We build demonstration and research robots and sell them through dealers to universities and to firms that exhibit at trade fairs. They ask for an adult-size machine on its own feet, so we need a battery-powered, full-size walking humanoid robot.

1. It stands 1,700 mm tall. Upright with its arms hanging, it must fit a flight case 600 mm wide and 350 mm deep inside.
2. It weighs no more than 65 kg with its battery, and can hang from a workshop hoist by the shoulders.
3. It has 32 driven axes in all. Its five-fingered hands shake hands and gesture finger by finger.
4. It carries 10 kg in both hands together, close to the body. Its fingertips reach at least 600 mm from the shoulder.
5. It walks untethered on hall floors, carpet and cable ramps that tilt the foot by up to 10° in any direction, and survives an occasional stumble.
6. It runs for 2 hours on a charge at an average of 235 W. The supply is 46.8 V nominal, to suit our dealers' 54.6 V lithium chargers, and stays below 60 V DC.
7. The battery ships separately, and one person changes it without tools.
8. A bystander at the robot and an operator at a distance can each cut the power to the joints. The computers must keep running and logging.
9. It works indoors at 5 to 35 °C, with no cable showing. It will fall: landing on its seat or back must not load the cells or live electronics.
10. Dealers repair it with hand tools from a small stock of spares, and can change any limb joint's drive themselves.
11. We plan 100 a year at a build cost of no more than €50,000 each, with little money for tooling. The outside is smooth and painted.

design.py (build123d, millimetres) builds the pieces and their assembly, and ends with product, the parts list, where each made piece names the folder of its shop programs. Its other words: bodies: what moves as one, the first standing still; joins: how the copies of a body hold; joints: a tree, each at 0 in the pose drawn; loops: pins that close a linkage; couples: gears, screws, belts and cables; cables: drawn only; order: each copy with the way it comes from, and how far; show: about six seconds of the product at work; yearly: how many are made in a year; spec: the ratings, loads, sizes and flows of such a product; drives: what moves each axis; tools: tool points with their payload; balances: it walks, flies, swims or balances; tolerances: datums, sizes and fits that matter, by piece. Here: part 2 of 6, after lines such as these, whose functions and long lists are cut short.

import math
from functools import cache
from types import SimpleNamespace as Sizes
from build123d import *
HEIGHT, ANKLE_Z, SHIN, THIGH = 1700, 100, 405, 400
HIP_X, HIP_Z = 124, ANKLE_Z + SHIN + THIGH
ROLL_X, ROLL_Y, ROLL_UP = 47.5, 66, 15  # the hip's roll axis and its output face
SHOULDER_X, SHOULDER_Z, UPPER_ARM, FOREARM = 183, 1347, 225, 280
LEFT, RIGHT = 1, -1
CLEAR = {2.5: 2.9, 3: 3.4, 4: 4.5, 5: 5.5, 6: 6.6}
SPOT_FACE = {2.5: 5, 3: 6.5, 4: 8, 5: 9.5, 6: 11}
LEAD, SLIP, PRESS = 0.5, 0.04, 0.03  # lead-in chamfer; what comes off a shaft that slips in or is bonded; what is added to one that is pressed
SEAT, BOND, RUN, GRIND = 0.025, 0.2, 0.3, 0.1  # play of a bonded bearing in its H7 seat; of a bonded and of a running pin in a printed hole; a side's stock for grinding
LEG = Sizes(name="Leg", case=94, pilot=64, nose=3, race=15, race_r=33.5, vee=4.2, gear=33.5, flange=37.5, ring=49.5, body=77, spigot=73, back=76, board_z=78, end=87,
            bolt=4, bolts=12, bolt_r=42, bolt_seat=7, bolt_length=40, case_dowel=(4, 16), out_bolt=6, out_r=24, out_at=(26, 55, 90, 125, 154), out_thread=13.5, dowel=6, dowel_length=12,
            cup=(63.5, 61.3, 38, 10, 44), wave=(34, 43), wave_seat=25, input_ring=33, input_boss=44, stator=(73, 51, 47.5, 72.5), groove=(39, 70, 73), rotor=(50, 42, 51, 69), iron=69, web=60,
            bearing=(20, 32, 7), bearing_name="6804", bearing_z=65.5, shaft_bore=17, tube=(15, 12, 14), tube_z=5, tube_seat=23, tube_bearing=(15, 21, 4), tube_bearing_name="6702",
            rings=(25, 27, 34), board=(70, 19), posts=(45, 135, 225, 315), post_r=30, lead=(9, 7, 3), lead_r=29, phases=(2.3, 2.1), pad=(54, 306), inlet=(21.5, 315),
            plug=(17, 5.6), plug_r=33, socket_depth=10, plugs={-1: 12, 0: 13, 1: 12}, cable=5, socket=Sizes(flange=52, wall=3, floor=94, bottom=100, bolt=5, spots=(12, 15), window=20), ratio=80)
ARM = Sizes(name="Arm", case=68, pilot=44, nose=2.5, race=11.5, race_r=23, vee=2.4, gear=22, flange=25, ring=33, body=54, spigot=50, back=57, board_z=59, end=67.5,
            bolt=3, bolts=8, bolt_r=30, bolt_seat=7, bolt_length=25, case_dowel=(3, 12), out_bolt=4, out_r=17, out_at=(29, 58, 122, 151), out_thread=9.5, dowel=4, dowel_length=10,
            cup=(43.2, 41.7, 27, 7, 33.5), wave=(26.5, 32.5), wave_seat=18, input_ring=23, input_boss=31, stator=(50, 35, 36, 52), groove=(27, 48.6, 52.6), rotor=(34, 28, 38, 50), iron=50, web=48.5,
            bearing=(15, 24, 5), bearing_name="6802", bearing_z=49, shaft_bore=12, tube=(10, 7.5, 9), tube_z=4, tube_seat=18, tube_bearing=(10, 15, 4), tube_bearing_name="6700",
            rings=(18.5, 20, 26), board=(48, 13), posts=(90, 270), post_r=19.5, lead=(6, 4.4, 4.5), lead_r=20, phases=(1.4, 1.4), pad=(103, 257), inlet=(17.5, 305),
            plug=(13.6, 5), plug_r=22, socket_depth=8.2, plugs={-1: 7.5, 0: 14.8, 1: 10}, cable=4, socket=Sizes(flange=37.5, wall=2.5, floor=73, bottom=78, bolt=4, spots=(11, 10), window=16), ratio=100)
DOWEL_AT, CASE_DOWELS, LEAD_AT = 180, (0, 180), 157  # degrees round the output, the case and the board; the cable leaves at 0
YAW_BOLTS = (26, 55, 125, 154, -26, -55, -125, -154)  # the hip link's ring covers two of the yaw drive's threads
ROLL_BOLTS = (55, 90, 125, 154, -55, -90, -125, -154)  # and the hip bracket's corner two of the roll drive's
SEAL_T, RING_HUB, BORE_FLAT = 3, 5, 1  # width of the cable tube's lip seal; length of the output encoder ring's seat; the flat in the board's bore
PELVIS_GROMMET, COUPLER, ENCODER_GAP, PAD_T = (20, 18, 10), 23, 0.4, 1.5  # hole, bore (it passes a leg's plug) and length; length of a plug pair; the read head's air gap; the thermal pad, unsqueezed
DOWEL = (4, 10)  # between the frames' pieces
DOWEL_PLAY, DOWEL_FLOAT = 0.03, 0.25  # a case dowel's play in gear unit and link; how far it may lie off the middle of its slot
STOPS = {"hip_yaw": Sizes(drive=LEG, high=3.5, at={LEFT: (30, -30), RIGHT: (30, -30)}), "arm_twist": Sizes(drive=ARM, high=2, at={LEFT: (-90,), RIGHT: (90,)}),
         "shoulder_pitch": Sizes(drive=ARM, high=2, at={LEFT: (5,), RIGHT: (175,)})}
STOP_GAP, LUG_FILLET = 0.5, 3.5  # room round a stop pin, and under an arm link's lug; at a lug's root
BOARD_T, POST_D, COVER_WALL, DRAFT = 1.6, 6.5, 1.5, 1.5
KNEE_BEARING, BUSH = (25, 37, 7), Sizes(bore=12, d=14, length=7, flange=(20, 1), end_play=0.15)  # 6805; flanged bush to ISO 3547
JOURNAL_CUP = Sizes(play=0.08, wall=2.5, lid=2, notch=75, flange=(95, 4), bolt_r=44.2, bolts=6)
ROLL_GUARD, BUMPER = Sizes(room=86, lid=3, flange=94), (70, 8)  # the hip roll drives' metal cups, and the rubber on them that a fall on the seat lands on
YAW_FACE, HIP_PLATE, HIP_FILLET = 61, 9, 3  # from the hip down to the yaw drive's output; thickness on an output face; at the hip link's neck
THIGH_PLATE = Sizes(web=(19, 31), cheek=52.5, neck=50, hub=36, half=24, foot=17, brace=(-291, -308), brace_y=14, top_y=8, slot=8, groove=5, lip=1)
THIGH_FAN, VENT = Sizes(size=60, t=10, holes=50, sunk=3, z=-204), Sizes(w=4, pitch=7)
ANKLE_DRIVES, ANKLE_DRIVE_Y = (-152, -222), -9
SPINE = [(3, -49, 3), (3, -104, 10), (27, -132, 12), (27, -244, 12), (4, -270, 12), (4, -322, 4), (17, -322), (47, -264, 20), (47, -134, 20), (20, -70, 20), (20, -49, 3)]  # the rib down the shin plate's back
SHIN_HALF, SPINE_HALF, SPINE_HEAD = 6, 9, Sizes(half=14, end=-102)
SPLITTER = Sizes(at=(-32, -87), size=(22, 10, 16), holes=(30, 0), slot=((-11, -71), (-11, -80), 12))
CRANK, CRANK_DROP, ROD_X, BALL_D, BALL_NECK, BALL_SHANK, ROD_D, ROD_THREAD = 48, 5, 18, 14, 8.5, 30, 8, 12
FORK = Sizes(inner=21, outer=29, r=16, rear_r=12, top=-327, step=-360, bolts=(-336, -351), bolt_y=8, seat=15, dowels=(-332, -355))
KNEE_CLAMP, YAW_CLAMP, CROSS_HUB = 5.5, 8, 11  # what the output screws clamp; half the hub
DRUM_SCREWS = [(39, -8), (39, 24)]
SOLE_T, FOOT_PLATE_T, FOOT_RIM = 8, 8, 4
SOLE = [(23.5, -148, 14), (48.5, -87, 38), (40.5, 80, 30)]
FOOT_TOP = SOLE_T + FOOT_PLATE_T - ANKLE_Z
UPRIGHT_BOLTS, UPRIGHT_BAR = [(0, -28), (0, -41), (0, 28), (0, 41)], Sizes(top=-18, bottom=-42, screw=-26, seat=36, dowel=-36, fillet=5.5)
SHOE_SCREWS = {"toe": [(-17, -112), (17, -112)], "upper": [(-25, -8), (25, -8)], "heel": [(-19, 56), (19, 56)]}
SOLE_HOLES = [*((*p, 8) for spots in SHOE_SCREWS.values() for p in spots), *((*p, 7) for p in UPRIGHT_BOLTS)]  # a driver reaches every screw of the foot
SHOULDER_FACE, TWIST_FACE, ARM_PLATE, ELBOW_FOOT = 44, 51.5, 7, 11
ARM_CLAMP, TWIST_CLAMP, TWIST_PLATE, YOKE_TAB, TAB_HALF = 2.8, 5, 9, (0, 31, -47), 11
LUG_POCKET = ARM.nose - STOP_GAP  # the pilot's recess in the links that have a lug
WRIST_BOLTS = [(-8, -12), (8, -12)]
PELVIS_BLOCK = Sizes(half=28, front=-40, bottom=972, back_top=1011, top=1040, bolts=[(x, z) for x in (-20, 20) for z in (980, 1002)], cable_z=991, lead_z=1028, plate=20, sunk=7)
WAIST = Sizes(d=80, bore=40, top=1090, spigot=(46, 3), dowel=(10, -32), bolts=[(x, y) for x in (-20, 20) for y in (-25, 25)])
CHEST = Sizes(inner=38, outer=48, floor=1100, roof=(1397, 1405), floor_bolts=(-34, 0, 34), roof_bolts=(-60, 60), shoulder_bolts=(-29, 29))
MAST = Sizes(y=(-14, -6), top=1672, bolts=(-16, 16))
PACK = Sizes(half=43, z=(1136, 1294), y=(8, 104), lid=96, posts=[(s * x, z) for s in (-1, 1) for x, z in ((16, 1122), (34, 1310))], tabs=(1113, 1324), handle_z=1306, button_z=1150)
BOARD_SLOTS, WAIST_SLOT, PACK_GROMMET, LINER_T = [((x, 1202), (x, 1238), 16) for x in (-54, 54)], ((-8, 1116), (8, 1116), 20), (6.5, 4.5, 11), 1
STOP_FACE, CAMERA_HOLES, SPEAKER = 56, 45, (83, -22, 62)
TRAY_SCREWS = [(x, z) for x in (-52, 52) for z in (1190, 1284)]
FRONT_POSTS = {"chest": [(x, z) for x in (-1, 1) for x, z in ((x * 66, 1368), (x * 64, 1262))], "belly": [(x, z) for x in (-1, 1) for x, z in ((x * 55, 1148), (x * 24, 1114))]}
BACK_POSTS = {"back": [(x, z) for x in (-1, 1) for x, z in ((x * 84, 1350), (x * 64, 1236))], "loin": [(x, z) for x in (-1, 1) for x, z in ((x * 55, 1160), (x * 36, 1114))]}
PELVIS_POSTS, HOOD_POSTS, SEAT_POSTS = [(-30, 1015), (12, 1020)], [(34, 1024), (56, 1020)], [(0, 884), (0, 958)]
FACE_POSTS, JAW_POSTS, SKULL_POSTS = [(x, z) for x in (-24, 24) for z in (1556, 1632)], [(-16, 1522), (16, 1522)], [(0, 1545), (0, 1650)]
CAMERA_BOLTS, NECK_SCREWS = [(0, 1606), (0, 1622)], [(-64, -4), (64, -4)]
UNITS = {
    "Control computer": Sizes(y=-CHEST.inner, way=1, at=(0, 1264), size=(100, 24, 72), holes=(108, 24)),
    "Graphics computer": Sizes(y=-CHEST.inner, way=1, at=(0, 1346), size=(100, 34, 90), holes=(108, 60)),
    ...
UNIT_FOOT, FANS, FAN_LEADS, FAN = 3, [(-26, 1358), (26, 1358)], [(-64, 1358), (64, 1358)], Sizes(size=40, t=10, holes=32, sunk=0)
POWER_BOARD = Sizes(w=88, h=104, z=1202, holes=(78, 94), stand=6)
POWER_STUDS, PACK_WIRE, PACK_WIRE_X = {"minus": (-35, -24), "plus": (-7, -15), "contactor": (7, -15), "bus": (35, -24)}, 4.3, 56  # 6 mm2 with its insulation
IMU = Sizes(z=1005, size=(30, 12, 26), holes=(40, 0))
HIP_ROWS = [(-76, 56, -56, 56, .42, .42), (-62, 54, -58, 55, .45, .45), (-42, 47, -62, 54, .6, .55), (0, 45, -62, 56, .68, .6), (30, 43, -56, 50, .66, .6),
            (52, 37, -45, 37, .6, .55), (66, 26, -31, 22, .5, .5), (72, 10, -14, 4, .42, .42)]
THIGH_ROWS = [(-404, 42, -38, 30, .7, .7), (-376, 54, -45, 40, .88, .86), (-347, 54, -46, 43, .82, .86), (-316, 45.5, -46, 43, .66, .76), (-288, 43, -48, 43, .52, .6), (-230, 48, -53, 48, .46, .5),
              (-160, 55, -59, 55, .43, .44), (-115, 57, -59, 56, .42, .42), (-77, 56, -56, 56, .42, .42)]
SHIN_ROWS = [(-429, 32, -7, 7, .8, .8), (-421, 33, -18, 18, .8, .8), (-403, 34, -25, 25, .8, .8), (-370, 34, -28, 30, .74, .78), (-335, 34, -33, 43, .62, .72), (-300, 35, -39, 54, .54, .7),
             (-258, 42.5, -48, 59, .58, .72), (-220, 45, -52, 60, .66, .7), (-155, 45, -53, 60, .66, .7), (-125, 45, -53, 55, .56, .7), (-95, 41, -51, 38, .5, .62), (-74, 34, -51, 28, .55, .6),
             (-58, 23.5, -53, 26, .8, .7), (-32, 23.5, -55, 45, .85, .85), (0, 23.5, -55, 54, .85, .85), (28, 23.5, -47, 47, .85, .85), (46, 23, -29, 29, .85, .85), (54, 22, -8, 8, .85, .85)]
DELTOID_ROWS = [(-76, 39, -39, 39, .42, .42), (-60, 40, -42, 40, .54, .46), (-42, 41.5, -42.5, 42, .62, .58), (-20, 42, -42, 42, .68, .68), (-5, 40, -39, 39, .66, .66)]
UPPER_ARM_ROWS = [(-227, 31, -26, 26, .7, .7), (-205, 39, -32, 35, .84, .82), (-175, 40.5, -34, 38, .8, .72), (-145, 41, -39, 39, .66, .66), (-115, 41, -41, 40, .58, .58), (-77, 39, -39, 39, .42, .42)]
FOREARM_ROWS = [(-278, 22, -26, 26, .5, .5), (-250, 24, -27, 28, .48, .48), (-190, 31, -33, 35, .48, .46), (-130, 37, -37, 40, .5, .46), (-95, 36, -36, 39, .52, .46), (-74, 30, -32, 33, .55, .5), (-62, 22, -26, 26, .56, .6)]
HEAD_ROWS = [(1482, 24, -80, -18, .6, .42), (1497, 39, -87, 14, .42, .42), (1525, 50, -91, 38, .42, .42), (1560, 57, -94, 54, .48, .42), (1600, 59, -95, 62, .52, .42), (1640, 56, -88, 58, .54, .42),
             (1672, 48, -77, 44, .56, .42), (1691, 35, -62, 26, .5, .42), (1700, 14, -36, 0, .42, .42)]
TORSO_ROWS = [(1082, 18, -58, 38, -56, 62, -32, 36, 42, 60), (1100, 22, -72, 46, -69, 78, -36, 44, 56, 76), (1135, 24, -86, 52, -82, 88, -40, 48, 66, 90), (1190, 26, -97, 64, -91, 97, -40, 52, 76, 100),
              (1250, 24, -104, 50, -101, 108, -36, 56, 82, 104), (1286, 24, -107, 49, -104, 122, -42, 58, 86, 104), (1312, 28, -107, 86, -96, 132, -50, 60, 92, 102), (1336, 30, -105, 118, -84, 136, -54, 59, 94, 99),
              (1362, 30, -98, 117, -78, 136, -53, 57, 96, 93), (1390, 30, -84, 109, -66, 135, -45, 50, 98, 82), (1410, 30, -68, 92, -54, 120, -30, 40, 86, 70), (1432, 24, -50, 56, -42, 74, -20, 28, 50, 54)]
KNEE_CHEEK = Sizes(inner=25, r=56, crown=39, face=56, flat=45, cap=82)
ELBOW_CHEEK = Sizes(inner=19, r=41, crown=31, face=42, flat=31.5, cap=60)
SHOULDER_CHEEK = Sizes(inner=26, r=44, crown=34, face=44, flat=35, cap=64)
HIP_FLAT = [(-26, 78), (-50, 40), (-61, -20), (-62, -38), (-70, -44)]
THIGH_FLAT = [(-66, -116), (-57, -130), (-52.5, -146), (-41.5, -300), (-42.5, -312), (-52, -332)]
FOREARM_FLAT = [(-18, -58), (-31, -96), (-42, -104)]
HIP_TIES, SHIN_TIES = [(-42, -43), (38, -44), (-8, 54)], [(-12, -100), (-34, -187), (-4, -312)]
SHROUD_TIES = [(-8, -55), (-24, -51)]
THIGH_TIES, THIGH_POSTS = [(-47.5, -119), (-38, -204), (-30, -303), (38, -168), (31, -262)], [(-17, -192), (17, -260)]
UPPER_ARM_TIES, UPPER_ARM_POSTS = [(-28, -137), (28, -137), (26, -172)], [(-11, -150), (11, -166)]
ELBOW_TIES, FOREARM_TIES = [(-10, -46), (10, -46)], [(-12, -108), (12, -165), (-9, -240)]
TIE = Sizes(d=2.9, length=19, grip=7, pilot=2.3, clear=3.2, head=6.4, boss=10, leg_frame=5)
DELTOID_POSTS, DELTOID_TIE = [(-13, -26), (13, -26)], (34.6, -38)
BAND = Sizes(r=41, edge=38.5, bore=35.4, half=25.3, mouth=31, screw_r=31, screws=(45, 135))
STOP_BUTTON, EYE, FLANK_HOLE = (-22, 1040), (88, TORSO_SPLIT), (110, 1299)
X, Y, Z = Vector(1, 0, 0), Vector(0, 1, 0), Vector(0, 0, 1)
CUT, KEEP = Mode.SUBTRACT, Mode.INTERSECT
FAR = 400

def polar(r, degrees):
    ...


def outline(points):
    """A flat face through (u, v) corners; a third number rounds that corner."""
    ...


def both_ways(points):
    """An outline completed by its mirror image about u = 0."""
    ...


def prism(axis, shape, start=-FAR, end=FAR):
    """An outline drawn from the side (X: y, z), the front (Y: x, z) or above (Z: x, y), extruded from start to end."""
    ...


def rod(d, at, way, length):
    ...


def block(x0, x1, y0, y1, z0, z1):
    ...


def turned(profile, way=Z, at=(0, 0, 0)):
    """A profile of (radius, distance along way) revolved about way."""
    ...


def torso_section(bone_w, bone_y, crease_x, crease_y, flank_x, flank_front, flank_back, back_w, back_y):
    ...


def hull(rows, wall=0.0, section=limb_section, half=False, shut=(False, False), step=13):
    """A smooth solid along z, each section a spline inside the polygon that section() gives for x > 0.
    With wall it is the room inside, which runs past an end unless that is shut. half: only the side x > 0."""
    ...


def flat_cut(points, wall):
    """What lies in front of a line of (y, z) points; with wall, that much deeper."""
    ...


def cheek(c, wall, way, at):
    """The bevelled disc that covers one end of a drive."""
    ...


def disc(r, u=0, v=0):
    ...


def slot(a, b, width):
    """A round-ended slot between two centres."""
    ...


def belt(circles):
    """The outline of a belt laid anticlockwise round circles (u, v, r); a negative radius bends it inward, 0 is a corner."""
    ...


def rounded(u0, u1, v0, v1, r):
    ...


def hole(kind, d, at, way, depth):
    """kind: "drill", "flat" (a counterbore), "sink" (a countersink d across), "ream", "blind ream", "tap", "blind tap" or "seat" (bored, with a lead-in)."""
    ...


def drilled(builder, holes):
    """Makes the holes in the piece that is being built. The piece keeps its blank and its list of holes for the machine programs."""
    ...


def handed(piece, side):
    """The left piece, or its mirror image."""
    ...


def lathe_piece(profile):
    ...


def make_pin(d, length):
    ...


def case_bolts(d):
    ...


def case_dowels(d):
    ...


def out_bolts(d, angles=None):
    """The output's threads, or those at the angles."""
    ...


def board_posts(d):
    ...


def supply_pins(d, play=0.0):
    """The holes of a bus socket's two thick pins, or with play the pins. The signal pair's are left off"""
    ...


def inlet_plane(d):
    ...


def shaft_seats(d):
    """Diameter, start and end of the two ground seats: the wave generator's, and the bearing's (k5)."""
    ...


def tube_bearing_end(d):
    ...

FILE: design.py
def shaft_profile(d, stock=0.0):
    """The front of its bore takes the cable tube's bearing and seal. stock: what is left on the seats for grinding."""
    (wave, start, shoulder), (seat, back, end) = ((across / 2, a, b) for across, a, b in shaft_seats(d))
    magnet, bore, front, c = (d.rotor[1] - SLIP) / 2, d.shaft_bore / 2, (d.tube_bearing[1] + SEAT) / 2, .3
    return [(front + c, start), (wave - c, start), (wave + stock, start + c + stock), (wave + stock, shoulder),
            (magnet + 1.5, shoulder), (magnet + 1.5, d.rotor[2]), (magnet, d.rotor[2]), (magnet, d.web - c), (magnet - c, d.web),
            (seat + 1.3, d.web), (seat + 1.3, back), (seat + stock, back), (seat + stock, end - c - stock), (seat - c, end), (bore, end),
            (bore, tube_bearing_end(d) + .3), (front - .7, tube_bearing_end(d) + .3), (front - .7, tube_bearing_end(d)), (front, tube_bearing_end(d)), (front, start + LEAD)]


def make_rotor_shaft(d):
    return lathe_piece(shaft_profile(d))


def tube_seats(d):
    """Diameter, start and end of the two ground seats: that of seal and bearing, and the encoder ring's."""
    return [(d.tube[0] - SLIP / 2, d.wave[0], d.back - RING_HUB), (d.tube[2] - SLIP / 2, d.back - RING_HUB, d.back)]


def tube_profile(d, stock=0.0):
    """stock: what is left on the seats for grinding."""
    (r, start, shoulder), (ring, _, end) = ((across / 2, a, b) for across, a, b in tube_seats(d))
    bore, seat, z, raw = d.tube[1] / 2, (d.tube_seat - SLIP) / 2, d.tube_z, r + GRIND
    return [(bore + 1, z), (seat + 1.5, z), (seat + 1.5, z + 1.5), (seat, z + 1.5), (seat, z + 4), (seat - LEAD, z + 4 + LEAD), (raw, z + 4 + LEAD), *([] if stock else [(raw, start), (r, start)]),
            (r + stock, shoulder - .5), (r - .15, shoulder), (ring + stock, shoulder), (ring + stock, end - .2 - stock), (ring - .2, end), (bore + .2, end), (bore, end - .2), (bore, z + 1)]


def make_cable_tube(d):
    return lathe_piece(tube_profile(d))


def make_driver_board(d):
    with BuildPart() as board:
        with BuildSketch():
            Circle(d.board[0] / 2)
            add(disc(d.board[1] / 2) - inlet_plane(d) * rounded(-FAR, BORE_FLAT - d.board[1] / 2, -FAR, FAR, 1), mode=CUT)
            with Locations(*board_posts(d)):
                Circle(1.35, mode=CUT)
        extrude(amount=BOARD_T)
        add([Pos(d.plug_r, 0, BOARD_T) * pin for pin in supply_pins(d)], mode=CUT)
    return board.part


def cone(d, z0, z1, at=(0, 0)):
    """d across at z0, and narrower by the mould's draft toward z1."""
    return turned([(0, z0), (d / 2, z0), (d / 2 - abs(z1 - z0) * math.tan(math.radians(DRAFT)), z1), (0, z1)], Z, (*at, 0))


def cover_outside(d):
    """The drive cover as a lump, with the seats of its screws' heads."""
    cup = cone(d.body - .6, d.back - 2.2, d.end)
    cup = cup.fillet(1.2, cup.faces().sort_by(Axis.Z)[-1].edges())
    seats = [cone(SPOT_FACE[2.5] + .6, d.end, d.end - 2.7, p) for p in board_posts(d)]
    return cup.cut(*(seat.fillet(.4, seat.faces().sort_by(Axis.Z)[0].edges()) for seat in seats))


def make_drive_cover(d):
    """A moulded cup with posts that clamp the board, and the cable's notch."""
    mouth, top, lid = d.back - 2.2, d.board_z + BOARD_T, d.end - COVER_WALL
    room = cone(d.spigot + .4, mouth, lid).cut(*(cone(POST_D + 1.7, lid, top, p) for p in board_posts(d))).solid()
    with BuildPart() as cover:
        add(cover_outside(d))
        add(room.fillet(.5, room.faces().sort_by(Axis.Z)[-1].edges()), mode=CUT)
        add(prism(X, both_ways([(d.plug[0] / 2 + 1.3, mouth), (d.plug[0] / 2 + .5, lid)]), d.spigot / 2 - 4, d.body), mode=CUT)
        add([cone(CLEAR[2.5] + .25, top, d.end - 2.7, p) for p in board_posts(d)], mode=CUT)
    return cover.part


def journal_profile():
    d, c, (bore, _, width) = LEG, JOURNAL_CUP, KNEE_BEARING
    r, rim, room, seat = (d.body + c.play) / 2, c.flange[0] / 2, d.end - COVER_WALL, (bore + PRESS / 3) / 2
    lid, flange = room + c.lid, d.ring + c.flange[1]
    return [(r + LEAD, d.ring), (rim - LEAD, d.ring), (rim, d.ring + LEAD), (rim, flange), (r + c.wall, flange), (r + c.wall, lid - LEAD), (r + c.wall - LEAD, lid), (seat + 1.7, lid), (seat + 1.7, lid + .5),
            (seat, lid + .5), (seat, lid + width), (seat - LEAD, lid + .5 + width), (8.5, lid + .5 + width), (8.5, room), (r, room), (r, d.ring + LEAD)]


def journal_bolts():
    return [polar(JOURNAL_CUP.bolt_r, (k + .5) * 360 / JOURNAL_CUP.bolts) for k in range(JOURNAL_CUP.bolts)]


def make_cup(profile, foot):
    """A metal cup over a leg drive, bolted at foot to the plate that holds the drive. The plug goes in through its notch."""
    d, half = LEG, LEG.plug[0] / 2 + 1
    with BuildPart() as cup:
        revolve(Plane.XZ * outline(profile), Axis.Z)
        add(prism(Z, rounded(d.plug_r - 3, d.case, -half, half, 5.5), JOURNAL_CUP.notch), mode=CUT)
        return drilled(cup, [hole("drill", CLEAR[3], (*p, foot), Z, JOURNAL_CUP.flange[1]) for p in journal_bolts()])


def make_knee_journal():
    """It carries the outer thigh plate's bearing."""
    return make_cup(journal_profile(), LEG.ring)


GUARD_FOOT, GUARD_TOP = LEG.flange + PELVIS_BLOCK.plate, ROLL_GUARD.room + ROLL_GUARD.lid


def guard_profile():
    c, g = JOURNAL_CUP, ROLL_GUARD
    r, rim, foot, flange, lid = (LEG.body + c.play) / 2, g.flange / 2, GUARD_FOOT, GUARD_FOOT + c.flange[1], GUARD_TOP
    return [(r + LEAD, foot), (rim - LEAD, foot), (rim, foot + LEAD), (rim, flange), (r + c.wall, flange), (r + c.wall, lid - LEAD), (r + c.wall - LEAD, lid), (8.5, lid), (8.5, g.room), (r, g.room), (r, foot + LEAD)]


def make_roll_guard():
    """It leads a fall on the seat past the hip roll drive's board, into the pelvis plate."""
    return make_cup(guard_profile(), GUARD_FOOT)


def make_bumper():
    with BuildPart() as bumper:
        with BuildSketch():
            Circle(BUMPER[0] / 2)
        extrude(amount=BUMPER[1])
    return bumper.part


# ======== Frames
def mid(d):
    """From a drive's output face to the middle of the ring that holds it."""
    return (d.flange + d.ring) / 2


def pocket(d):
    return d.nose - 1


def seat_plane(at, way, cable):
    """A drive's own frame: its output face at at, its rear toward way, its cable leaving toward cable."""
    return Plane(at, x_dir=cable, z_dir=way)


def ring_holes(d, seat, thick=None):
    """Where a link holds a drive's housing: its seat, threads and two dowels. thick: the thickness of a plate in which the small holes end blind."""
    at, t, blind = seat.from_local_coords, d.ring - d.flange, "blind " * bool(thick)
    return [hole("seat", d.body, at((0, 0, d.flange)), seat.z_dir, thick or t), *(hole(blind + "tap", d.bolt, at((*p, d.flange)), seat.z_dir, t) for p in case_bolts(d)),
            *(hole(blind + "ream", d.case_dowel[0] + DOWEL_PLAY, at((*p, d.flange)), seat.z_dir, t) for p in case_dowels(d))]


def output_holes(d, seat, plate, clamp=None, angles=None, deep=None):
    """Where a link of that thickness sits on a drive's output: pilot, dowel and screws, whose heads are sunk if they clamp less than the plate."""
    at, way, deep = seat.from_local_coords, -seat.z_dir, deep or pocket(d)
    return [hole("seat", d.pilot, at((0, 0, deep)), way, deep), hole("ream", d.dowel + .02, at((*polar(d.out_r, DOWEL_AT), 0)), way, plate),
            *(hole("drill", CLEAR[d.out_bolt], at((*p, 0)), way, plate) for p in out_bolts(d, angles)),
            *(hole("flat", SPOT_FACE[d.out_bolt], at((*p, -plate)), -way, plate - clamp) for p in out_bolts(d, angles) if clamp)]


def dowel_hole(at, way, pressed):
    """A frame dowel is pressed half-way into one piece, and slips into the other."""
    d, length = DOWEL
    return hole("blind ream", d - PRESS, at, way, length / 2) if pressed else hole("blind ream", d + .02, at, way, length / 2 + .6)


def tie_holes(half, ties):
    """A leg cover's screws pass through a plate twice that thick, on whose spot faces its bosses stand."""
    return [h for y, z in ties for h in (hole("drill", CLEAR[3], (-half, y, z), X, 2 * half), *(hole("flat", TIE.boss + 1, (s * half, y, z), -s * X, half - TIE.leg_frame) for s in (-1, 1)))]


# Where each drive's housing and output lie in the links that hold them.
ROLL_HOUSING, ROLL_OUTPUT = seat_plane((ROLL_X, ROLL_Y, HIP_Z + ROLL_UP), Y, Z - X), seat_plane((0, ROLL_Y, 0), Y, X)
RIGHT_ROLL_HOUSING = seat_plane((-ROLL_X, ROLL_Y, HIP_Z + ROLL_UP), Y, Z + X)
PITCH_HOUSING, PITCH_OUTPUT = seat_plane((-mid(LEG), 0, 0), X, -Z), seat_plane((HIP_X - ROLL_X - mid(LEG), 0, -ROLL_UP), X, Y)
YAW_HOUSING, YAW_OUTPUT = seat_plane((0, 0, -YAW_FACE), -Z, -X), seat_plane((0, 0, -YAW_FACE), -Z, X)
KNEE_HOUSING, KNEE_OUTPUT = seat_plane((-mid(LEG), 0, 0), X, -Y - Z), seat_plane((-mid(LEG), 0, -THIGH), X, Z)
ANKLE_HOUSINGS = [seat_plane((s * (ARM.flange + SHIN_HALF), ANKLE_DRIVE_Y, z), -s * X, lead) for s, z, lead in zip((1, -1), ANKLE_DRIVES, ((0, *polar(1, 120)), -Z))]
ARM_PITCH_HOUSING, ARM_PITCH_OUTPUT = seat_plane((SHOULDER_X - SHOULDER_FACE, 0, SHOULDER_Z), -X, -Z), seat_plane((-SHOULDER_FACE, 0, 0), -X, Y)
ARM_ROLL_HOUSING, ARM_ROLL_OUTPUT = seat_plane((0, -mid(ARM), 0), Y, -X), seat_plane((0, -mid(ARM), 0), Y, -Z)
TWIST_HOUSING, TWIST_OUTPUT = seat_plane((0, 0, -TWIST_FACE), -Z, -X), seat_plane((0, 0, -TWIST_FACE), -Z, -Y)
ELBOW_HOUSING, ELBOW_OUTPUT = seat_plane((-mid(ARM), 0, 0), X, -Z), seat_plane((-mid(ARM), 0, -UPPER_ARM), X, Z)


@cache
def left_hip_bracket():
    """An angle from the roll drive's output to the pitch drive's."""
    x1, y1 = PITCH_OUTPUT.origin.X + pocket(LEG), ROLL_Y + pocket(LEG)
    x0, y0, r = PITCH_OUTPUT.origin.X - HIP_PLATE, ROLL_Y - HIP_PLATE, LEG.pilot / 2 + 5
    with BuildPart() as bracket:
        add(prism(Z, [(-r, y0), (x0, y0, 5.2), (x0, -r), (x1, -r), (x1, y1, 3), (-r, y1)], -r - ROLL_UP, r))
        add(prism(X, belt([(0, -ROLL_UP, r), (46, -r, 0), (y1, -r, 0), (y1, r, 0), (46, r, 0)])), mode=KEEP)
        add(prism(Y, belt([(0, 0, r), (x1, -r, 0), (x1, r, 0)]), y0 - 8, y1).fuse(block(-r, x1, -r, y0 - 8, -FAR, FAR)), mode=KEEP)
        return drilled(bracket, [*output_holes(LEG, ROLL_OUTPUT, HIP_PLATE, angles=ROLL_BOLTS), *output_holes(LEG, PITCH_OUTPUT, HIP_PLATE),
                                 hole("drill", 20, ROLL_OUTPUT.origin, -Y, HIP_PLATE), hole("drill", 20, PITCH_OUTPUT.origin, -X, HIP_PLATE),
                                 *(hole("tap", 3, (x0, y, z - ROLL_UP), X, x1 - x0) for y, z in DRUM_SCREWS)])


def make_hip_bracket(side):
    return handed(left_hip_bracket(), side)


def lug_reach(d):
    return d.bolt_r + DOWEL[0] / 2


def lugged(r, half, reach, ways=(1,)):
    """A round flange with a lug toward +y, or toward both ends of y. A lug's flanks meet the drive's stop pins."""
    x = half + LUG_FILLET
    y = math.sqrt((r + LUG_FILLET) ** 2 - x ** 2) + .2
    return belt([c for s in ways for c in ((0, 0, r), (s * x, s * y, -LUG_FILLET), (s * half, s * reach, 0), (-s * half, s * reach, 0), (-s * x, s * y, -LUG_FILLET))])


def tee(d, ring, face, clamp, holes, lugs, deep, fillet=0, angles=None, bevel=0):
    """A ring round one drive, standing on a flange for the next one's output, with a slot for the cable. deep: the pilot's recess. bevel: what comes off the back of the lug's tip."""
    t, r, foot, reach = (d.ring - d.flange) / 2, d.pilot / 2 + d.nose + 1, clamp - face, lug_reach(d)
    with BuildPart() as link:
        add(prism(Z, lugged(r, t, reach, lugs), -face - deep, foot + fillet))
        if bevel:
            add(prism(X, [(r, foot), (reach, foot), (reach, foot - bevel)]), mode=CUT)
        if fillet:
            add([prism(Y, [(s * t, foot, fillet), (s * FAR, foot), (s * FAR, 0), (s * t, 0)]) for s in (-1, 1)], mode=CUT)
        add(prism(Z, slot((0, 0), (d.case, 0), d.cable + 3), -FAR, foot + fillet), mode=CUT)
        add(prism(X, ring, -t, t).cut(prism(Z, slot((0, 0), (d.case, 0), d.cable + 3), -FAR, foot + fillet)))
        return drilled(link, [*ring_holes(d, seat_plane((-mid(d), 0, 0), X, -Z)), *output_holes(d, seat_plane((0, 0, -face), -Z, X), clamp, angles=angles, deep=deep), *holes])


def make_hip_link(side):
    (front, _, top), reach, under, r = HIP_TIES, lug_reach(LEG), -YAW_FACE - pocket(LEG), LEG.case / 2 + 1
    ring = belt([(0, 0, r), (*top, 6.5), (0, 0, r), (*front, 6.5), (-reach, under, 0), (reach, under, 0)])
    return handed(tee(LEG, ring, YAW_FACE, YAW_CLAMP, tie_holes((LEG.ring - LEG.flange) / 2, HIP_TIES), (1, -1), pocket(LEG), HIP_FILLET, YAW_BOLTS), side)


def make_shoulder_link():
    """Its flange comes close to the gear unit, whose stop pin is low enough to pass the shoulder's cheeks. The lug's bevel clears the yoke."""
    foot, r = TWIST_CLAMP - SHOULDER_FACE, 5.5
    y = math.sqrt((35 + r) ** 2 - (foot + r) ** 2)
    ring = disc(35) + outline(both_ways([(0, foot), (y, foot), (y, foot + r), (0, 0)])) - disc(r, y, foot + r) - disc(r, -y, foot + r)
    return tee(ARM, ring, SHOULDER_FACE, TWIST_CLAMP, [hole("tap", 3, (-4, *polar(BAND.screw_r, a)), X, 8) for a in BAND.screws], (1,), LUG_POCKET, bevel=3)


def socket_profile(d):
    s, r = d.socket, d.body / 2
    return [(r + LEAD, d.flange), (d.case / 2 - LEAD, d.flange), (d.case / 2, d.flange + LEAD), (d.case / 2, s.flange), (r + s.wall, s.flange), (r + s.wall, s.bottom - LEAD),
            (r + s.wall - LEAD, s.bottom), (8, s.bottom), (8, s.floor), (r, s.floor), (r, d.flange + LEAD)]


def socket_bolts(d):
    return [(x * d.socket.spots[0], y * d.socket.spots[1]) for x in (-1, 1) for y in (-1, 1)]


SOCKET_DOWELS = [(0, -13), (0, 13)]


def plug_axis(d):
    return d.board_z + BOARD_T + d.plug[1] / 2


def make_socket(d):
    """The cup that holds a twisting drive at the top of the thigh or the upper arm. The plug goes in through its window."""
    s = d.socket
    with BuildPart() as socket:
        revolve(Plane.XZ * outline(socket_profile(d)), Axis.Z)
        return drilled(socket, [*(hole("blind tap", d.bolt, (*p, d.flange), Z, d.bolt_seat + d.bolt_length - d.flange + 1.1) for p in case_bolts(d)),
                                *(hole("blind ream", d.case_dowel[0] + DOWEL_PLAY, (*p, d.flange), Z, d.case_dowel[1] / 2) for p in case_dowels(d)),
                                *(hole("drill", CLEAR[s.bolt], (*p, s.bottom), -Z, s.bottom - s.floor) for p in socket_bolts(d)),
                                *(hole("ream", DOWEL[0] + .02, (*p, s.bottom), -Z, s.bottom - s.floor) for p in SOCKET_DOWELS),
                                hole("drill", s.window, (d.body / 2 + s.wall, 0, plug_axis(d)), -X, s.wall + 2)])


THIGH_TOP = -YAW_FACE - LEG.socket.bottom
THIGH_BOLTS = [(y, THIGH_TOP - THIGH_PLATE.foot / 2) for y in (-THIGH_PLATE.top_y, THIGH_PLATE.top_y)]
THIGH_DOWELS = [(0, 0, sum(THIGH_PLATE.brace) / 2), (THIGH_PLATE.web[0], 0, THIGH_BOLTS[0][1])]


def thigh_fan_screws():
    return unit_screws((0, THIGH_FAN.z), (THIGH_FAN.holes, THIGH_FAN.holes))


def make_thigh_plate(s, side=LEFT):
    """s: -1 the inner plate, which runs from the socket to the knee drive's output; 1 the outer one, on the knee's bearing, which comes off sideways."""
    p, knee = THIGH_PLATE, -THIGH
    (web, back), face = p.web, mid(LEG) - pocket(LEG) if s < 0 else p.cheek - p.lip - KNEE_BEARING[2]
    top = [(web, THIGH_TOP - p.foot, 7.5), (-web, THIGH_TOP - p.foot), (-web, THIGH_TOP)] if s < 0 else [(web, THIGH_TOP)]
    section = [(back, THIGH_TOP), (back, knee + 108, 20), (p.neck, knee + 52, 20), (p.neck, knee + 30, 20), (p.cheek, knee + 20, 20), (p.cheek, knee - p.hub - 1), (face, knee - p.hub - 1),
               (face, knee + 44 if s > 0 else knee + 49.5, 8), (web, knee + 78, 8),
               (web, p.brace[1], 7.5), (0, p.brace[1]), (0, p.brace[0]), (web, p.brace[0], 7.5), *top]
    brace = sum(p.brace) / 2
    with BuildPart() as plate:
        add(prism(Y, [(s * x, *rest) for x, *rest in section]))
        add(prism(X, belt([(0, knee, p.hub), (p.half + 40, knee + 76, -40), (p.half, THIGH_TOP, 0), (-p.half, THIGH_TOP, 0), (-p.half - 40, knee + 76, -40)])), mode=KEEP)
        add(prism(X, slot((0, -192), (0, -270), 20)), mode=CUT)
        if s < 0:
            add(prism(X, slot((0, knee), (0, -270), p.slot), -FAR, p.groove - back), mode=CUT)
            holes = [*output_holes(LEG, KNEE_OUTPUT, p.cheek - mid(LEG), KNEE_CLAMP), *(hole("tap", 4, (-back, y, z), X, back - web) for y, z in THIGH_POSTS),
                     *(hole("blind tap", 5, (*q, THIGH_TOP), -Z, 11.5) for q in socket_bolts(LEG)), *(hole("blind tap", 5, (web, y, z), -X, 11) for y, z in THIGH_BOLTS),
                     *(dowel_hole((*q, THIGH_TOP), -Z, True) for q in SOCKET_DOWELS), *(dowel_hole(q, -X, True) for q in THIGH_DOWELS),
                     *(h for y in (-p.brace_y, p.brace_y) for h in (hole("drill", CLEAR[5], (-20, y, brace), X, 20), hole("flat", SPOT_FACE[5], (-p.cheek, y, brace), X, p.cheek - 20)))]
        else:
            holes = [hole("seat", KNEE_BEARING[1] + SEAT, (face, 0, knee), X, KNEE_BEARING[2]), hole("drill", KNEE_BEARING[1] - 3, (face, 0, knee), X, p.cheek - face),
                     *(hole("blind tap", 5, (0, y, brace), X, 12) for y in (-p.brace_y, p.brace_y)), *(dowel_hole(q, X, False) for q in THIGH_DOWELS),
                     *(h for y, z in THIGH_BOLTS for h in (hole("drill", CLEAR[5], (back, y, z), -X, back - web), hole("flat", SPOT_FACE[5], (back, y, z), -X, 5)))]
        edges = (1, -1) if s > 0 else (1,)  # the outer plate is turned round for the other leg
        drilled(plate, [*holes, *(hole("blind tap", 3, (x, k * p.half, z), -k * Y, 8) for k in edges for x, z in thigh_fan_screws() if x * s > 0)])
    return handed(plate.part, side)


def splitter_screws():
    return [(SPLITTER.at[0], SPLITTER.at[1] + s * SPLITTER.holes[0] / 2) for s in (-1, 1)]


def make_shin_plate(side):
    y, (upper, lower), end, t = ANKLE_DRIVE_Y, ANKLE_DRIVES, FORK.step, SHIN_HALF
    through = lambda kind, d, spots: [hole(kind, d, (-t, *p), X, 2 * t) for p in spots]
    with BuildPart() as plate:
        add(prism(X, SPINE, -SPINE_HEAD.half, SPINE_HEAD.half))
        add([block(*sorted((s * SPINE_HALF, s * FAR)), -FAR, FAR, -FAR, SPINE_HEAD.end) for s in (-1, 1)], mode=CUT)
        add(prism(X, belt([(0, 0, LEG.case / 2 + 1), (y, lower, 36), (-24, -290, 0), (-FORK.r, end, 0), (FORK.r, end, 0), (*SPINE[6], 0), (y, lower, 40), (y, upper, 40), (49, -66, -28)]), -t, t))
        add(prism(X, slot(*SPLITTER.slot)), mode=CUT)
        drilled(plate, [*ring_holes(LEG, KNEE_HOUSING), *(h for seat in ANKLE_HOUSINGS for h in ring_holes(SHIN_RING, seat)), *tie_holes(t, SHIN_TIES + SHROUD_TIES),
                        *through("tap", 3, [*(tuple(KNEE_HOUSING.from_local_coords((*p, 0)))[1:] for p in journal_bolts()), *splitter_screws()]),
                        *through("drill", CLEAR[5], [(y, z) for y in (-FORK.bolt_y, FORK.bolt_y) for z in FORK.bolts]), *through("ream", DOWEL[0] - PRESS, [(0, z) for z in FORK.dowels])])
    return handed(plate.part, side)


SHIN_RING, FORK_DOWEL = Sizes(**{**vars(ARM), "ring": ARM.flange + 2 * SHIN_HALF}), (DOWEL[0], 2 * SHIN_HALF + 8)


def make_ankle_cheek():
    """One side of the ankle's fork. The other side is the same piece, turned round."""
    f = FORK
    with BuildPart() as fork:
        add(prism(X, belt([(0, -SHIN, f.r), (f.r - 3, f.top - 3, 3), (3 - f.r, f.top - 3, 3)]), SHIN_HALF, f.outer))
        add(block(0, f.inner, -FAR, FAR, -2 * FAR, f.step), mode=CUT)
        return drilled(fork, [hole("seat", BUSH.d, (f.inner, 0, -SHIN), X, f.outer - f.inner), *(dowel_hole((SHIN_HALF, 0, z), X, False) for z in f.dowels),
                              *(h for z in f.bolts for h in (hole("drill", CLEAR[5], (f.outer, f.bolt_y, z), -X, f.outer - SHIN_HALF), hole("flat", SPOT_FACE[5], (f.outer, f.bolt_y, z), -X, f.outer - f.seat),
                                                             hole("blind tap", 5, (SHIN_HALF, -f.bolt_y, z), X, 11)))])


JOURNAL, JOURNAL_START, JOURNAL_END = BUSH.bore - SLIP, FORK.inner - BUSH.flange[1] - BUSH.end_play, FORK.inner + BUSH.length - BUSH.flange[1]


def make_ankle_cross(stock=0.0):
    """stock: what is left on the journals for grinding."""
    r, end = JOURNAL / 2 + stock, JOURNAL_END
    with BuildPart() as cross:
        Box(2 * CROSS_HUB, 2 * CROSS_HUB, 18)
        add([turned([(0, CROSS_HUB), (8.5, CROSS_HUB), (8.5, JOURNAL_START), (r, JOURNAL_START), (r, end), (0, end)], way) for way in (X, -X, Y, -Y)])
        return drilled(cross, [])


HEEL_BALL = polar(CRANK, -CRANK_DROP)


def make_upright(s):
    """s: -1 the one in front of the cross; 1 the one behind it, whose tail takes the rods; they swing past its smaller eye.
    Their bars meet under the cross, screwed and dowelled, so that the two take the ankle's thrust as one portal."""
    f, b, waist, r = FORK, UPRIGHT_BAR, ROD_X - BALL_NECK, FORK.r if s < 0 else FORK.rear_r
    top = [(*HEEL_BALL, 9), (f.outer + 5.5, 10.5, -5.5)] if s > 0 else [(f.outer + 3, -24, 0), (f.outer, 0, 0)]
    bar = [(f.inner - b.fillet, b.top + b.fillet, -b.fillet), (0, b.top, 0), (0, b.bottom, 0), (f.inner - b.fillet, b.bottom - b.fillet, -b.fillet)]
    side = belt([(f.inner, FOOT_TOP, 0), (47, FOOT_TOP, 0), *top, (f.outer, r, 0), (f.inner, r, 0), *bar])
    blend = -math.sqrt((r + b.fillet) ** 2 - (waist + b.fillet) ** 2)
    eye = disc(r) + outline(both_ways([(0, 0), (waist + b.fillet, blend), (0, blend)])) - disc(b.fillet, waist + b.fillet, blend) - disc(b.fillet, -waist - b.fillet, blend)
    with BuildPart() as upright:
        add(prism(X, side if s > 0 else side.mirror(Plane.YZ), -waist, waist))
        add(prism(Y, eye, *sorted((s * f.inner, s * f.outer))))
        add(prism(Y, belt([(0, 0, r), (-r, FOOT_TOP, 0), (r, FOOT_TOP, 0)])), mode=KEEP)
        holes = [hole("seat", BUSH.d, (0, s * f.inner, 0), s * Y, 6.8), dowel_hole((0, 0, b.dowel), s * Y, s < 0),
                 *(hole("blind tap", 5, (x, y, FOOT_TOP), Z, 10) for x, y in UPRIGHT_BOLTS if y * s > 0)]
        if s > 0:
            holes += [hole("tap", ROD_D, (-waist, *HEEL_BALL), X, 2 * waist), hole("drill", 16, (-waist, 36, -54), X, 2 * waist),
                      hole("drill", CLEAR[6], (0, 0, b.screw), Y, b.seat), hole("flat", SPOT_FACE[6], (0, 56, b.screw), -Y, 56 - b.seat)]
        else:
            holes.append(hole("blind tap", 6, (0, 0, b.screw), -Y, 16))
        return drilled(upright, holes)


def shoe_screws():
    return [p for spots in SHOE_SCREWS.values() for p in spots]


def make_foot_plate():
    """Its rim backs the whole sole, under the shoe's shells."""
    bottom = FOOT_TOP - FOOT_PLATE_T
    with BuildPart() as plate:
        add(prism(Z, both_ways(SOLE), bottom, bottom + FOOT_RIM))
        add(prism(Z, belt([(-10, -115, 12), (10, -115, 12), (9, -84, 22), (15, 52, 16), (-15, 52, 16), (-9, -84, 22)]), bottom, FOOT_TOP))
        return drilled(plate, [*(h for p in UPRIGHT_BOLTS for h in (hole("drill", CLEAR[5], (*p, bottom), Z, FOOT_PLATE_T), hole("sink", 11.6, (*p, bottom), Z, 3))),
                               *(h for p in shoe_screws() for h in (hole("drill", 3.4, (*p, bottom), Z, FOOT_PLATE_T), hole("flat", 6.5, (*p, bottom), Z, 3)))])


def make_sole():
    with BuildPart() as sole:
        with BuildSketch(Plane.XY.offset(-ANKLE_Z)):
            add(outline(both_ways(SOLE)))
            add([disc(d / 2, x, y) for x, y, d in SOLE_HOLES], mode=CUT)
        extrude(amount=SOLE_T)
    return sole.part


def make_crank():
    """Its tip, which takes the ball stud, is set in past the drive's rim."""
    face = ANKLE_HOUSINGS[0].origin.X - ROD_X - BALL_NECK
    with BuildPart() as crank:
        add(prism(Z, belt([(0, 0, 25), (CRANK, 0, ROD_D)]), -ARM_PLATE, face))
        add([block(-FAR, CRANK - ROD_D - 2, -FAR, FAR, pocket(ARM), FAR), block(27, FAR, -FAR, FAR, -FAR, face - ROD_D)], mode=CUT)
        return drilled(crank, [*output_holes(ARM, Plane.XY, ARM_PLATE, ARM_CLAMP), hole("tap", ROD_D, (CRANK, 0, face), -Z, ROD_D)])


def rod_span(k):
    """From ball to ball."""
    return math.hypot(ANKLE_DRIVE_Y, SHIN + ANKLE_DRIVES[k])


def rod_length(k):
    return round(rod_span(k)) - 2 * (BALL_SHANK - ROD_THREAD)


def make_rod(k):
    return make_pin(ROD_D, rod_length(k))


def make_ball_stud():
    """The ball is at the origin; the M8 stud points along z. A hexagon key tightens it on its collar: at the heel in the ball's flat end, at the crank in the thread's end."""
    flat, end = 4.5, BALL_NECK + ROD_D
    with BuildPart() as stud:
        Sphere(BALL_D / 2)
        add([rod(ROD_D, (0, 0, 0), Z, end), rod(12, (0, 0, BALL_NECK), -Z, 2)])
        add(rod(BALL_D, (0, 0, -flat), -Z, BALL_D), mode=CUT)
        for key, start in ((5, -flat), (4, end - 4)):
            with BuildSketch(Plane.XY.offset(start)):
                RegularPolygon(key / 2, 6, major_radius=False)
            extrude(amount=key, mode=CUT)
    return stud.part


def make_ball_eye():
    """The eye lies round the origin, square to x; the shank points along z."""
    with BuildPart() as eye:
        add([rod(22, (-4, 0, 0), X, 8), turned([(0, 8), (3.8, 8), (3.8, 12), (6, 14.5), (6, BALL_SHANK), (0, BALL_SHANK)])])
        Sphere(BALL_D / 2 + .03, mode=CUT)
        add(rod(ROD_D, (0, 0, BALL_SHANK), -Z, ROD_THREAD + 3), mode=CUT)
    return eye.part


def make_yoke():
    """An angle from the shoulder's roll drive to the twist drive, whose stop pin passes under its front and meets the tab at its back."""
    w, y0, y1, z0, z1 = 22, -mid(ARM) - ARM_PLATE, pocket(ARM) - mid(ARM), -TWIST_FACE - LUG_POCKET, TWIST_PLATE - TWIST_FACE
    over_pin = -TWIST_FACE - ARM.nose + STOPS["arm_twist"].high + STOP_GAP
    with BuildPart() as yoke:
        add(prism(Y, belt([(0, 0, 25), (-w, z1, 0), (-w, z0, 0), (w, z0, 0), (w, z1, 0)]), y0, y1))
        add(prism(Z, lugged(25, TAB_HALF, YOKE_TAB[1]) + belt([(0, 0, 25), (-w, y1, 0), (w, y1, 0)]), z0, z1))
        add(block(-FAR, FAR, -FAR, 0, z0, over_pin).cut(rod(2 * (ARM.bolt_r - STOP_GAP) - DOWEL[0], (0, 0, z0), Z, TWIST_PLATE)), mode=CUT)
        add([prism(Y, slot((0, 0), (0, -FAR), 7), y0, y1), prism(Z, slot((0, 0), (0, y1), 7), z0, z1)], mode=CUT)
        return drilled(yoke, [*output_holes(ARM, ARM_ROLL_OUTPUT, ARM_PLATE, ARM_CLAMP), *output_holes(ARM, TWIST_OUTPUT, TWIST_PLATE, TWIST_CLAMP, deep=LUG_POCKET),
                              *(hole("tap", 3, (x, y0, z), Y, y1 - y0) for x, z in DELTOID_POSTS), hole("blind tap", 3, YOKE_TAB, -Y, 6.5)])


ARM_TOP = -TWIST_FACE - ARM.socket.bottom

def make_elbow_bracket(side):
    x0, x1, elbow, foot = -mid(ARM) - ARM_PLATE, pocket(ARM) - mid(ARM), -UPPER_ARM, ELBOW_FOOT
    with BuildPart() as bracket:
        add(prism(Y, [(x0, ARM_TOP), (18, ARM_TOP), (18, ARM_TOP - foot), (x1, ARM_TOP - foot, 7.5), (x1, elbow - 25), (x0, elbow - 25)]))
        add(prism(X, belt([(0, elbow, 25), (58, elbow + 44, -40), (18, ARM_TOP, 0), (-18, ARM_TOP, 0), (-58, elbow + 44, -40)])), mode=KEEP)
        add([prism(X, slot((0, elbow), (0, 0), 7), x0, x0 + 5.5), prism(X, slot((0, elbow), (0, elbow + 28), 7))], mode=CUT)
        drilled(bracket, [*output_holes(ARM, ELBOW_OUTPUT, ARM_PLATE, ARM_CLAMP), hole("drill", 16, (x0, 0, elbow), X, ARM_PLATE),
                          *(hole("tap", 4, (*p, ARM_TOP), -Z, foot) for p in socket_bolts(ARM)), *(dowel_hole((*p, ARM_TOP), -Z, True) for p in SOCKET_DOWELS),
                          *(hole("tap", 3, (x0, y, z), X, x1 - x0) for y, z in UPPER_ARM_POSTS)])
    return handed(bracket.part, side)


def make_forearm_plate(side):
    end = -FOREARM - 20
    with BuildPart() as plate:
        add(prism(X, belt([(0, 0, 35), (-28, -44, -12), (-20, -130, 0), (-11, end + 3, 3), (11, end + 3, 3), (20, -130, 0), (28, -44, -12)]), -4, 4))
        add([prism(X, slot((0, a), (0, b), 14)) for a, b in ((-68, -92), (-124, -150), (-180, -222))], mode=CUT)
        drilled(plate, [*ring_holes(ARM, ELBOW_HOUSING), *(hole("drill", 3.4, (-4, y, z), X, 8) for y, z in ELBOW_TIES + FOREARM_TIES),
                        *(hole("tap", 4, (-4, y, z - FOREARM), X, 8) for y, z in WRIST_BOLTS)])
    return handed(plate.part, side)


PELVIS_FRONT, PELVIS_REAR = ROLL_Y + LEG.flange, ROLL_Y + LEG.flange + PELVIS_BLOCK.plate
PELVIS_DOWELS = [(x, PELVIS_BLOCK.cable_z) for x, _ in PELVIS_BLOCK.bolts[::2]]


def make_pelvis_plate():
    b, z, t, right = PELVIS_BLOCK, HIP_Z + ROLL_UP, PELVIS_BLOCK.plate, RIGHT_ROLL_HOUSING
    with BuildPart() as plate:
        add(prism(Y, belt([(-ROLL_X, z, LEG.case / 2 + 1), (ROLL_X, z, LEG.case / 2 + 1), (b.half - 4, b.back_top - 4, 4), (4 - b.half, b.back_top - 4, 4)]), PELVIS_FRONT, PELVIS_REAR))
        return drilled(plate, [*ring_holes(LEG, ROLL_HOUSING, t), *ring_holes(LEG, right, t), hole("drill", PELVIS_GROMMET[0], (0, PELVIS_FRONT, b.cable_z), Y, t),
                               *(hole("blind tap", 3, seat.from_local_coords((*p, GUARD_FOOT)), -Y, 7) for seat in (ROLL_HOUSING, right) for p in journal_bolts()),
                               *(h for x, z in b.bolts for h in (hole("drill", CLEAR[6], (x, PELVIS_REAR, z), -Y, t), hole("flat", SPOT_FACE[6], (x, PELVIS_REAR, z), -Y, b.sunk))),
                               *(hole("ream", LEG.dowel + .02, (x, PELVIS_FRONT, z), Y, t) for x, z in PELVIS_DOWELS), *(hole("blind tap", 4, (x, PELVIS_REAR, z), -Y, 11) for x, z in SEAT_POSTS)])


def unit_screws(at, holes):
    return sorted({(at[0] + x * holes[0] / 2, at[1] + z * holes[1] / 2) for x in (-1, 1) for z in (-1, 1)})


def make_pelvis_block():
    b = PELVIS_BLOCK
    with BuildPart() as beam:
        add(prism(X, [(b.front, b.bottom, 10), (PELVIS_FRONT, b.bottom), (PELVIS_FRONT, b.back_top), (42, b.top), (b.front, b.top)], -b.half, b.half))
        add(prism(Z, rounded(-12, 12, -16, PELVIS_FRONT - 10, 7.5), b.bottom + 8, b.top), mode=CUT)
        return drilled(beam, [*(hole("blind tap", 6, (x, PELVIS_FRONT, z), -Y, 16) for x, z in b.bolts), hole("drill", PELVIS_GROMMET[0], (0, PELVIS_FRONT, b.cable_z), -Y, 14),
                              *(hole("blind ream", LEG.dowel - PRESS, (x, PELVIS_FRONT, z), -Y, 7) for x, z in PELVIS_DOWELS), hole("drill", 10, (0, b.front, b.lead_z), Y, 26), hole("drill", 8, (-b.half, 4, b.lead_z), X, 18),
                              hole("seat", WAIST.spigot[0], (0, 0, b.top), -Z, WAIST.spigot[1] + .5), dowel_hole((*WAIST.dowel, b.top), -Z, False),
                              *(hole("blind tap", 5, (*p, b.top), -Z, 13) for p in WAIST.bolts), *(hole("blind tap", 3, (x, b.front, z), Y, 7) for x, z in unit_screws((0, IMU.z), IMU.holes)),
                              *(hole("blind tap", 4, (s * b.half, y, z), -s * X, 9) for s in (-1, 1) for y, z in PELVIS_POSTS + HOOD_POSTS)])


def waist_profile():
    r, bore, z0, z1, spigot, h = WAIST.d / 2, WAIST.bore / 2, PELVIS_BLOCK.top, WAIST.top, (WAIST.spigot[0] - SLIP) / 2, WAIST.spigot[1]
    end = lambda z, s: [(bore, z + s * (h - LEAD)), (bore + LEAD, z + s * h), (spigot - LEAD, z + s * h), (spigot, z + s * (h - LEAD)), (spigot, z), (r - LEAD, z), (r, z - s * LEAD)]
    return [*end(z0, -1), *reversed(end(z1, 1))]


def make_waist_column():
    with BuildPart() as column:
        revolve(Plane.XZ * outline(waist_profile()), Axis.Z)
        return drilled(column, [*(hole("drill", CLEAR[5], (*p, WAIST.top), -Z, WAIST.top - PELVIS_BLOCK.top) for p in WAIST.bolts),
                                dowel_hole((*WAIST.dowel, WAIST.top), -Z, True), dowel_hole((*WAIST.dowel, PELVIS_BLOCK.top), Z, True)])


FLOOR_Z, ROOF_Z, SHOULDER_PLATE_X = (WAIST.top + CHEST.floor) / 2, sum(CHEST.roof) / 2, SHOULDER_X - SHOULDER_FACE - mid(ARM)


def make_chest_floor():
    c, t = CHEST, CHEST.floor - WAIST.top
    with BuildPart() as plate:
        add(prism(Z, rounded(-44, 44, -c.inner, c.inner, 3), WAIST.top, c.floor))
        add(rod(36, (0, 0, WAIST.top), Z, t), mode=CUT)
        return drilled(plate, [*(hole("drill", CLEAR[5], (*p, WAIST.top), Z, t) for p in WAIST.bolts),
                               hole("seat", WAIST.spigot[0], (0, 0, WAIST.top), Z, WAIST.spigot[1] + .5), hole("ream", DOWEL[0] + .02, (*WAIST.dowel, WAIST.top), Z, t),
                               *(hole("blind tap", 5, (x, s * c.inner, FLOOR_Z), -s * Y, 12) for s in (-1, 1) for x in c.floor_bolts)])


def make_chest_roof():
    c, t = CHEST, CHEST.roof[1] - CHEST.roof[0]
    with BuildPart() as plate:
        add(prism(Z, rounded(-98, 98, -c.inner, c.inner, 3), *c.roof))
        add(prism(Z, slot((-12, 12), (12, 12), 20), *c.roof), mode=CUT)
        return drilled(plate, [*(hole("drill", CLEAR[5], (x, sum(MAST.y) / 2, c.roof[0]), Z, t) for x in MAST.bolts), *(hole("tap", 3, (*p, c.roof[1]), -Z, t) for p in NECK_SCREWS),
                               *(h for s in (-1, 1) for h in (hole("tap", 6, (s * EYE[0], EYE[1], c.roof[1]), -Z, t), hole("drill", 6, (s * SPEAKER[2], SPEAKER[1], c.roof[1]), -Z, t))),
                               *(hole("blind tap", 4, (x, s * c.inner, ROOF_Z), -s * Y, 12) for s in (-1, 1) for x in c.roof_bolts)])


def make_shoulder_plate():
    c, x = CHEST, SHOULDER_PLATE_X
    with BuildPart() as plate:
        add(prism(X, rounded(-c.inner, c.inner, SHOULDER_Z - 36, SHOULDER_Z + 36, 3), x - 4, x + 4))
        return drilled(plate, [*ring_holes(ARM, ARM_PITCH_HOUSING), *(hole("blind tap", 4, (x, s * c.inner, SHOULDER_Z + z), -s * Y, 12) for s in (-1, 1) for z in c.shoulder_bolts)])


def chest_bolts():
    """Thread and place of the screws through the front and the rear plate."""
    return [*((5, x, FLOOR_Z) for x in CHEST.floor_bolts), *((4, x, ROOF_Z) for x in CHEST.roof_bolts), *((4, s * SHOULDER_PLATE_X, SHOULDER_Z + z) for s in (-1, 1) for z in CHEST.shoulder_bolts)]


def fan_screws():
    return [(x + s * FAN.holes / 2, z + s * FAN.holes / 2) for x, z in FANS for s in (-1, 1)]


def pack_wire_holes():
    return [(math.copysign(PACK_WIRE_X, x), POWER_BOARD.z + z) for x, z in POWER_STUDS.values()]


def make_slot_liner(a, b, width):
    """An oval grommet for a slot in the front plate, which squeezes it. It lies along x, with its flange on z = 0."""
    half, t = math.dist(a, b) / 2, CHEST.outer - CHEST.inner
    around = lambda w, start, end: prism(Z, slot((-half, 0), (half, 0), w), start, end)
    with BuildPart() as liner:
        add([around(width + .3, .8 - t, 0), around(width - .4, -t, 0), around(width + 2, 0, .8)])
        add(around(width - 2 * LINER_T, -t, .8), mode=CUT)
    return liner.part


def make_chest_plate(s):
    """s: -1 the front plate, which carries the electronics; 1 the rear one, round the battery."""
    c, t, edge = CHEST, CHEST.outer - CHEST.inner, SHOULDER_PLATE_X + 5
    through = lambda kind, d, spots: [hole(kind, d, (x, s * c.outer, z), -s * Y, t) for x, z in spots]
    holes = [h for d, x, z in chest_bolts() for h in through("drill", CLEAR[d], [(x, z)])]
    holes += through("tap", 3, [p for u in UNITS.values() if u.y * s > 0 for p in unit_screws(u.at, u.holes)])
    with BuildPart() as plate:
        add(prism(Y, both_ways([(44, WAIST.top, 3), (69, 1166, 30), (80, 1284, 12), (edge, SHOULDER_Z - 34, 5), (edge, SHOULDER_Z + 34, 5), (98, c.roof[1], 5)]), *sorted((s * c.inner, s * c.outer))))
        if s > 0:
            add([prism(Y, rounded(-PACK.half - 3, PACK.half + 3, PACK.z[0] - 3, PACK.z[1] + 3, 6)), *(prism(Y, disc(18, *p)) for p in FANS)], mode=CUT)
            holes += through("tap", 4, [*BACK_POSTS["back"], *BACK_POSTS["loin"], *PACK.posts]) + through("tap", 3, TRAY_SCREWS + fan_screws())
            holes += through("drill", 6, FAN_LEADS) + through("drill", 7, FRONT_POSTS["chest"] + FRONT_POSTS["belly"])  # a driver reaches the front covers' screws through these
        else:
            add([prism(Y, rounded(-42, 42, 1312, 1384, 8)), *(prism(Y, slot(*way)) for way in (WAIST_SLOT, *BOARD_SLOTS))], mode=CUT)
            holes += through("drill", 3.4, [*FRONT_POSTS["chest"], *FRONT_POSTS["belly"]]) + through("tap", 3, unit_screws((0, POWER_BOARD.z), POWER_BOARD.holes))
            holes += through("drill", PACK_GROMMET[0], pack_wire_holes())
        return drilled(plate, holes)


def make_head_mast():
    (y0, y1), foot = MAST.y, CHEST.roof[1]
    through = lambda kind, d, spots: [hole(kind, d, (x, y1, z), -Y, y1 - y0) for x, z in spots]
    with BuildPart() as mast:
        add(prism(Y, both_ways([(24, foot), (24, 1525, 20), (31, 1548, 10), (31, 1640, 10), (14, MAST.top, 8)]), y0, y1))
        add([prism(Y, slot((0, 1438), (0, 1498), 24)), prism(Y, slot((0, 1568), (0, 1586), 24))], mode=CUT)
        return drilled(mast, [*(hole("blind tap", 5, (x, (y0 + y1) / 2, foot), Z, 10) for x in MAST.bolts), *through("drill", 3.4, FACE_POSTS + JAW_POSTS + CAMERA_BOLTS), *through("tap", 4, SKULL_POSTS)])


# ======== The skin: each function gives a link's outside, or with a wall the room within it
@cache
def hip_skin(wall=0.0):
    return hull(HIP_ROWS, wall, half=True, shut=(False, True), step=10).cut(flat_cut(HIP_FLAT, wall))


@cache
def thigh_skin(wall=0.0):
    return hull(THIGH_ROWS, wall, half=True).cut(flat_cut(THIGH_FLAT, wall)).fuse(cheek(KNEE_CHEEK, wall, X, (0, 0, -THIGH)))


@cache
def shin_skin(wall=0.0):
    return hull(SHIN_ROWS, wall, half=True, shut=(True, True))


@cache
def deltoid_skin(wall=0.0):
    return hull(DELTOID_ROWS, wall).fuse(*(cheek(SHOULDER_CHEEK, wall, way, (0, 0, 0)) for way in (Y, -Y)))


@cache
def upper_arm_skin(wall=0.0):
    return hull(UPPER_ARM_ROWS, wall, half=True).fuse(cheek(ELBOW_CHEEK, wall, X, (0, 0, -UPPER_ARM)))


@cache
def forearm_skin(wall=0.0):
    return hull(FOREARM_ROWS, wall, half=True, shut=(False, True)).cut(flat_cut(FOREARM_FLAT, wall))


@cache
def head_skin(wall=0.0):
    return hull(HEAD_ROWS, wall, shut=(True, True), step=12)


@cache
def torso_skin(wall=0.0):
    return hull(TORSO_ROWS, wall, torso_section, shut=(True, True), step=12)
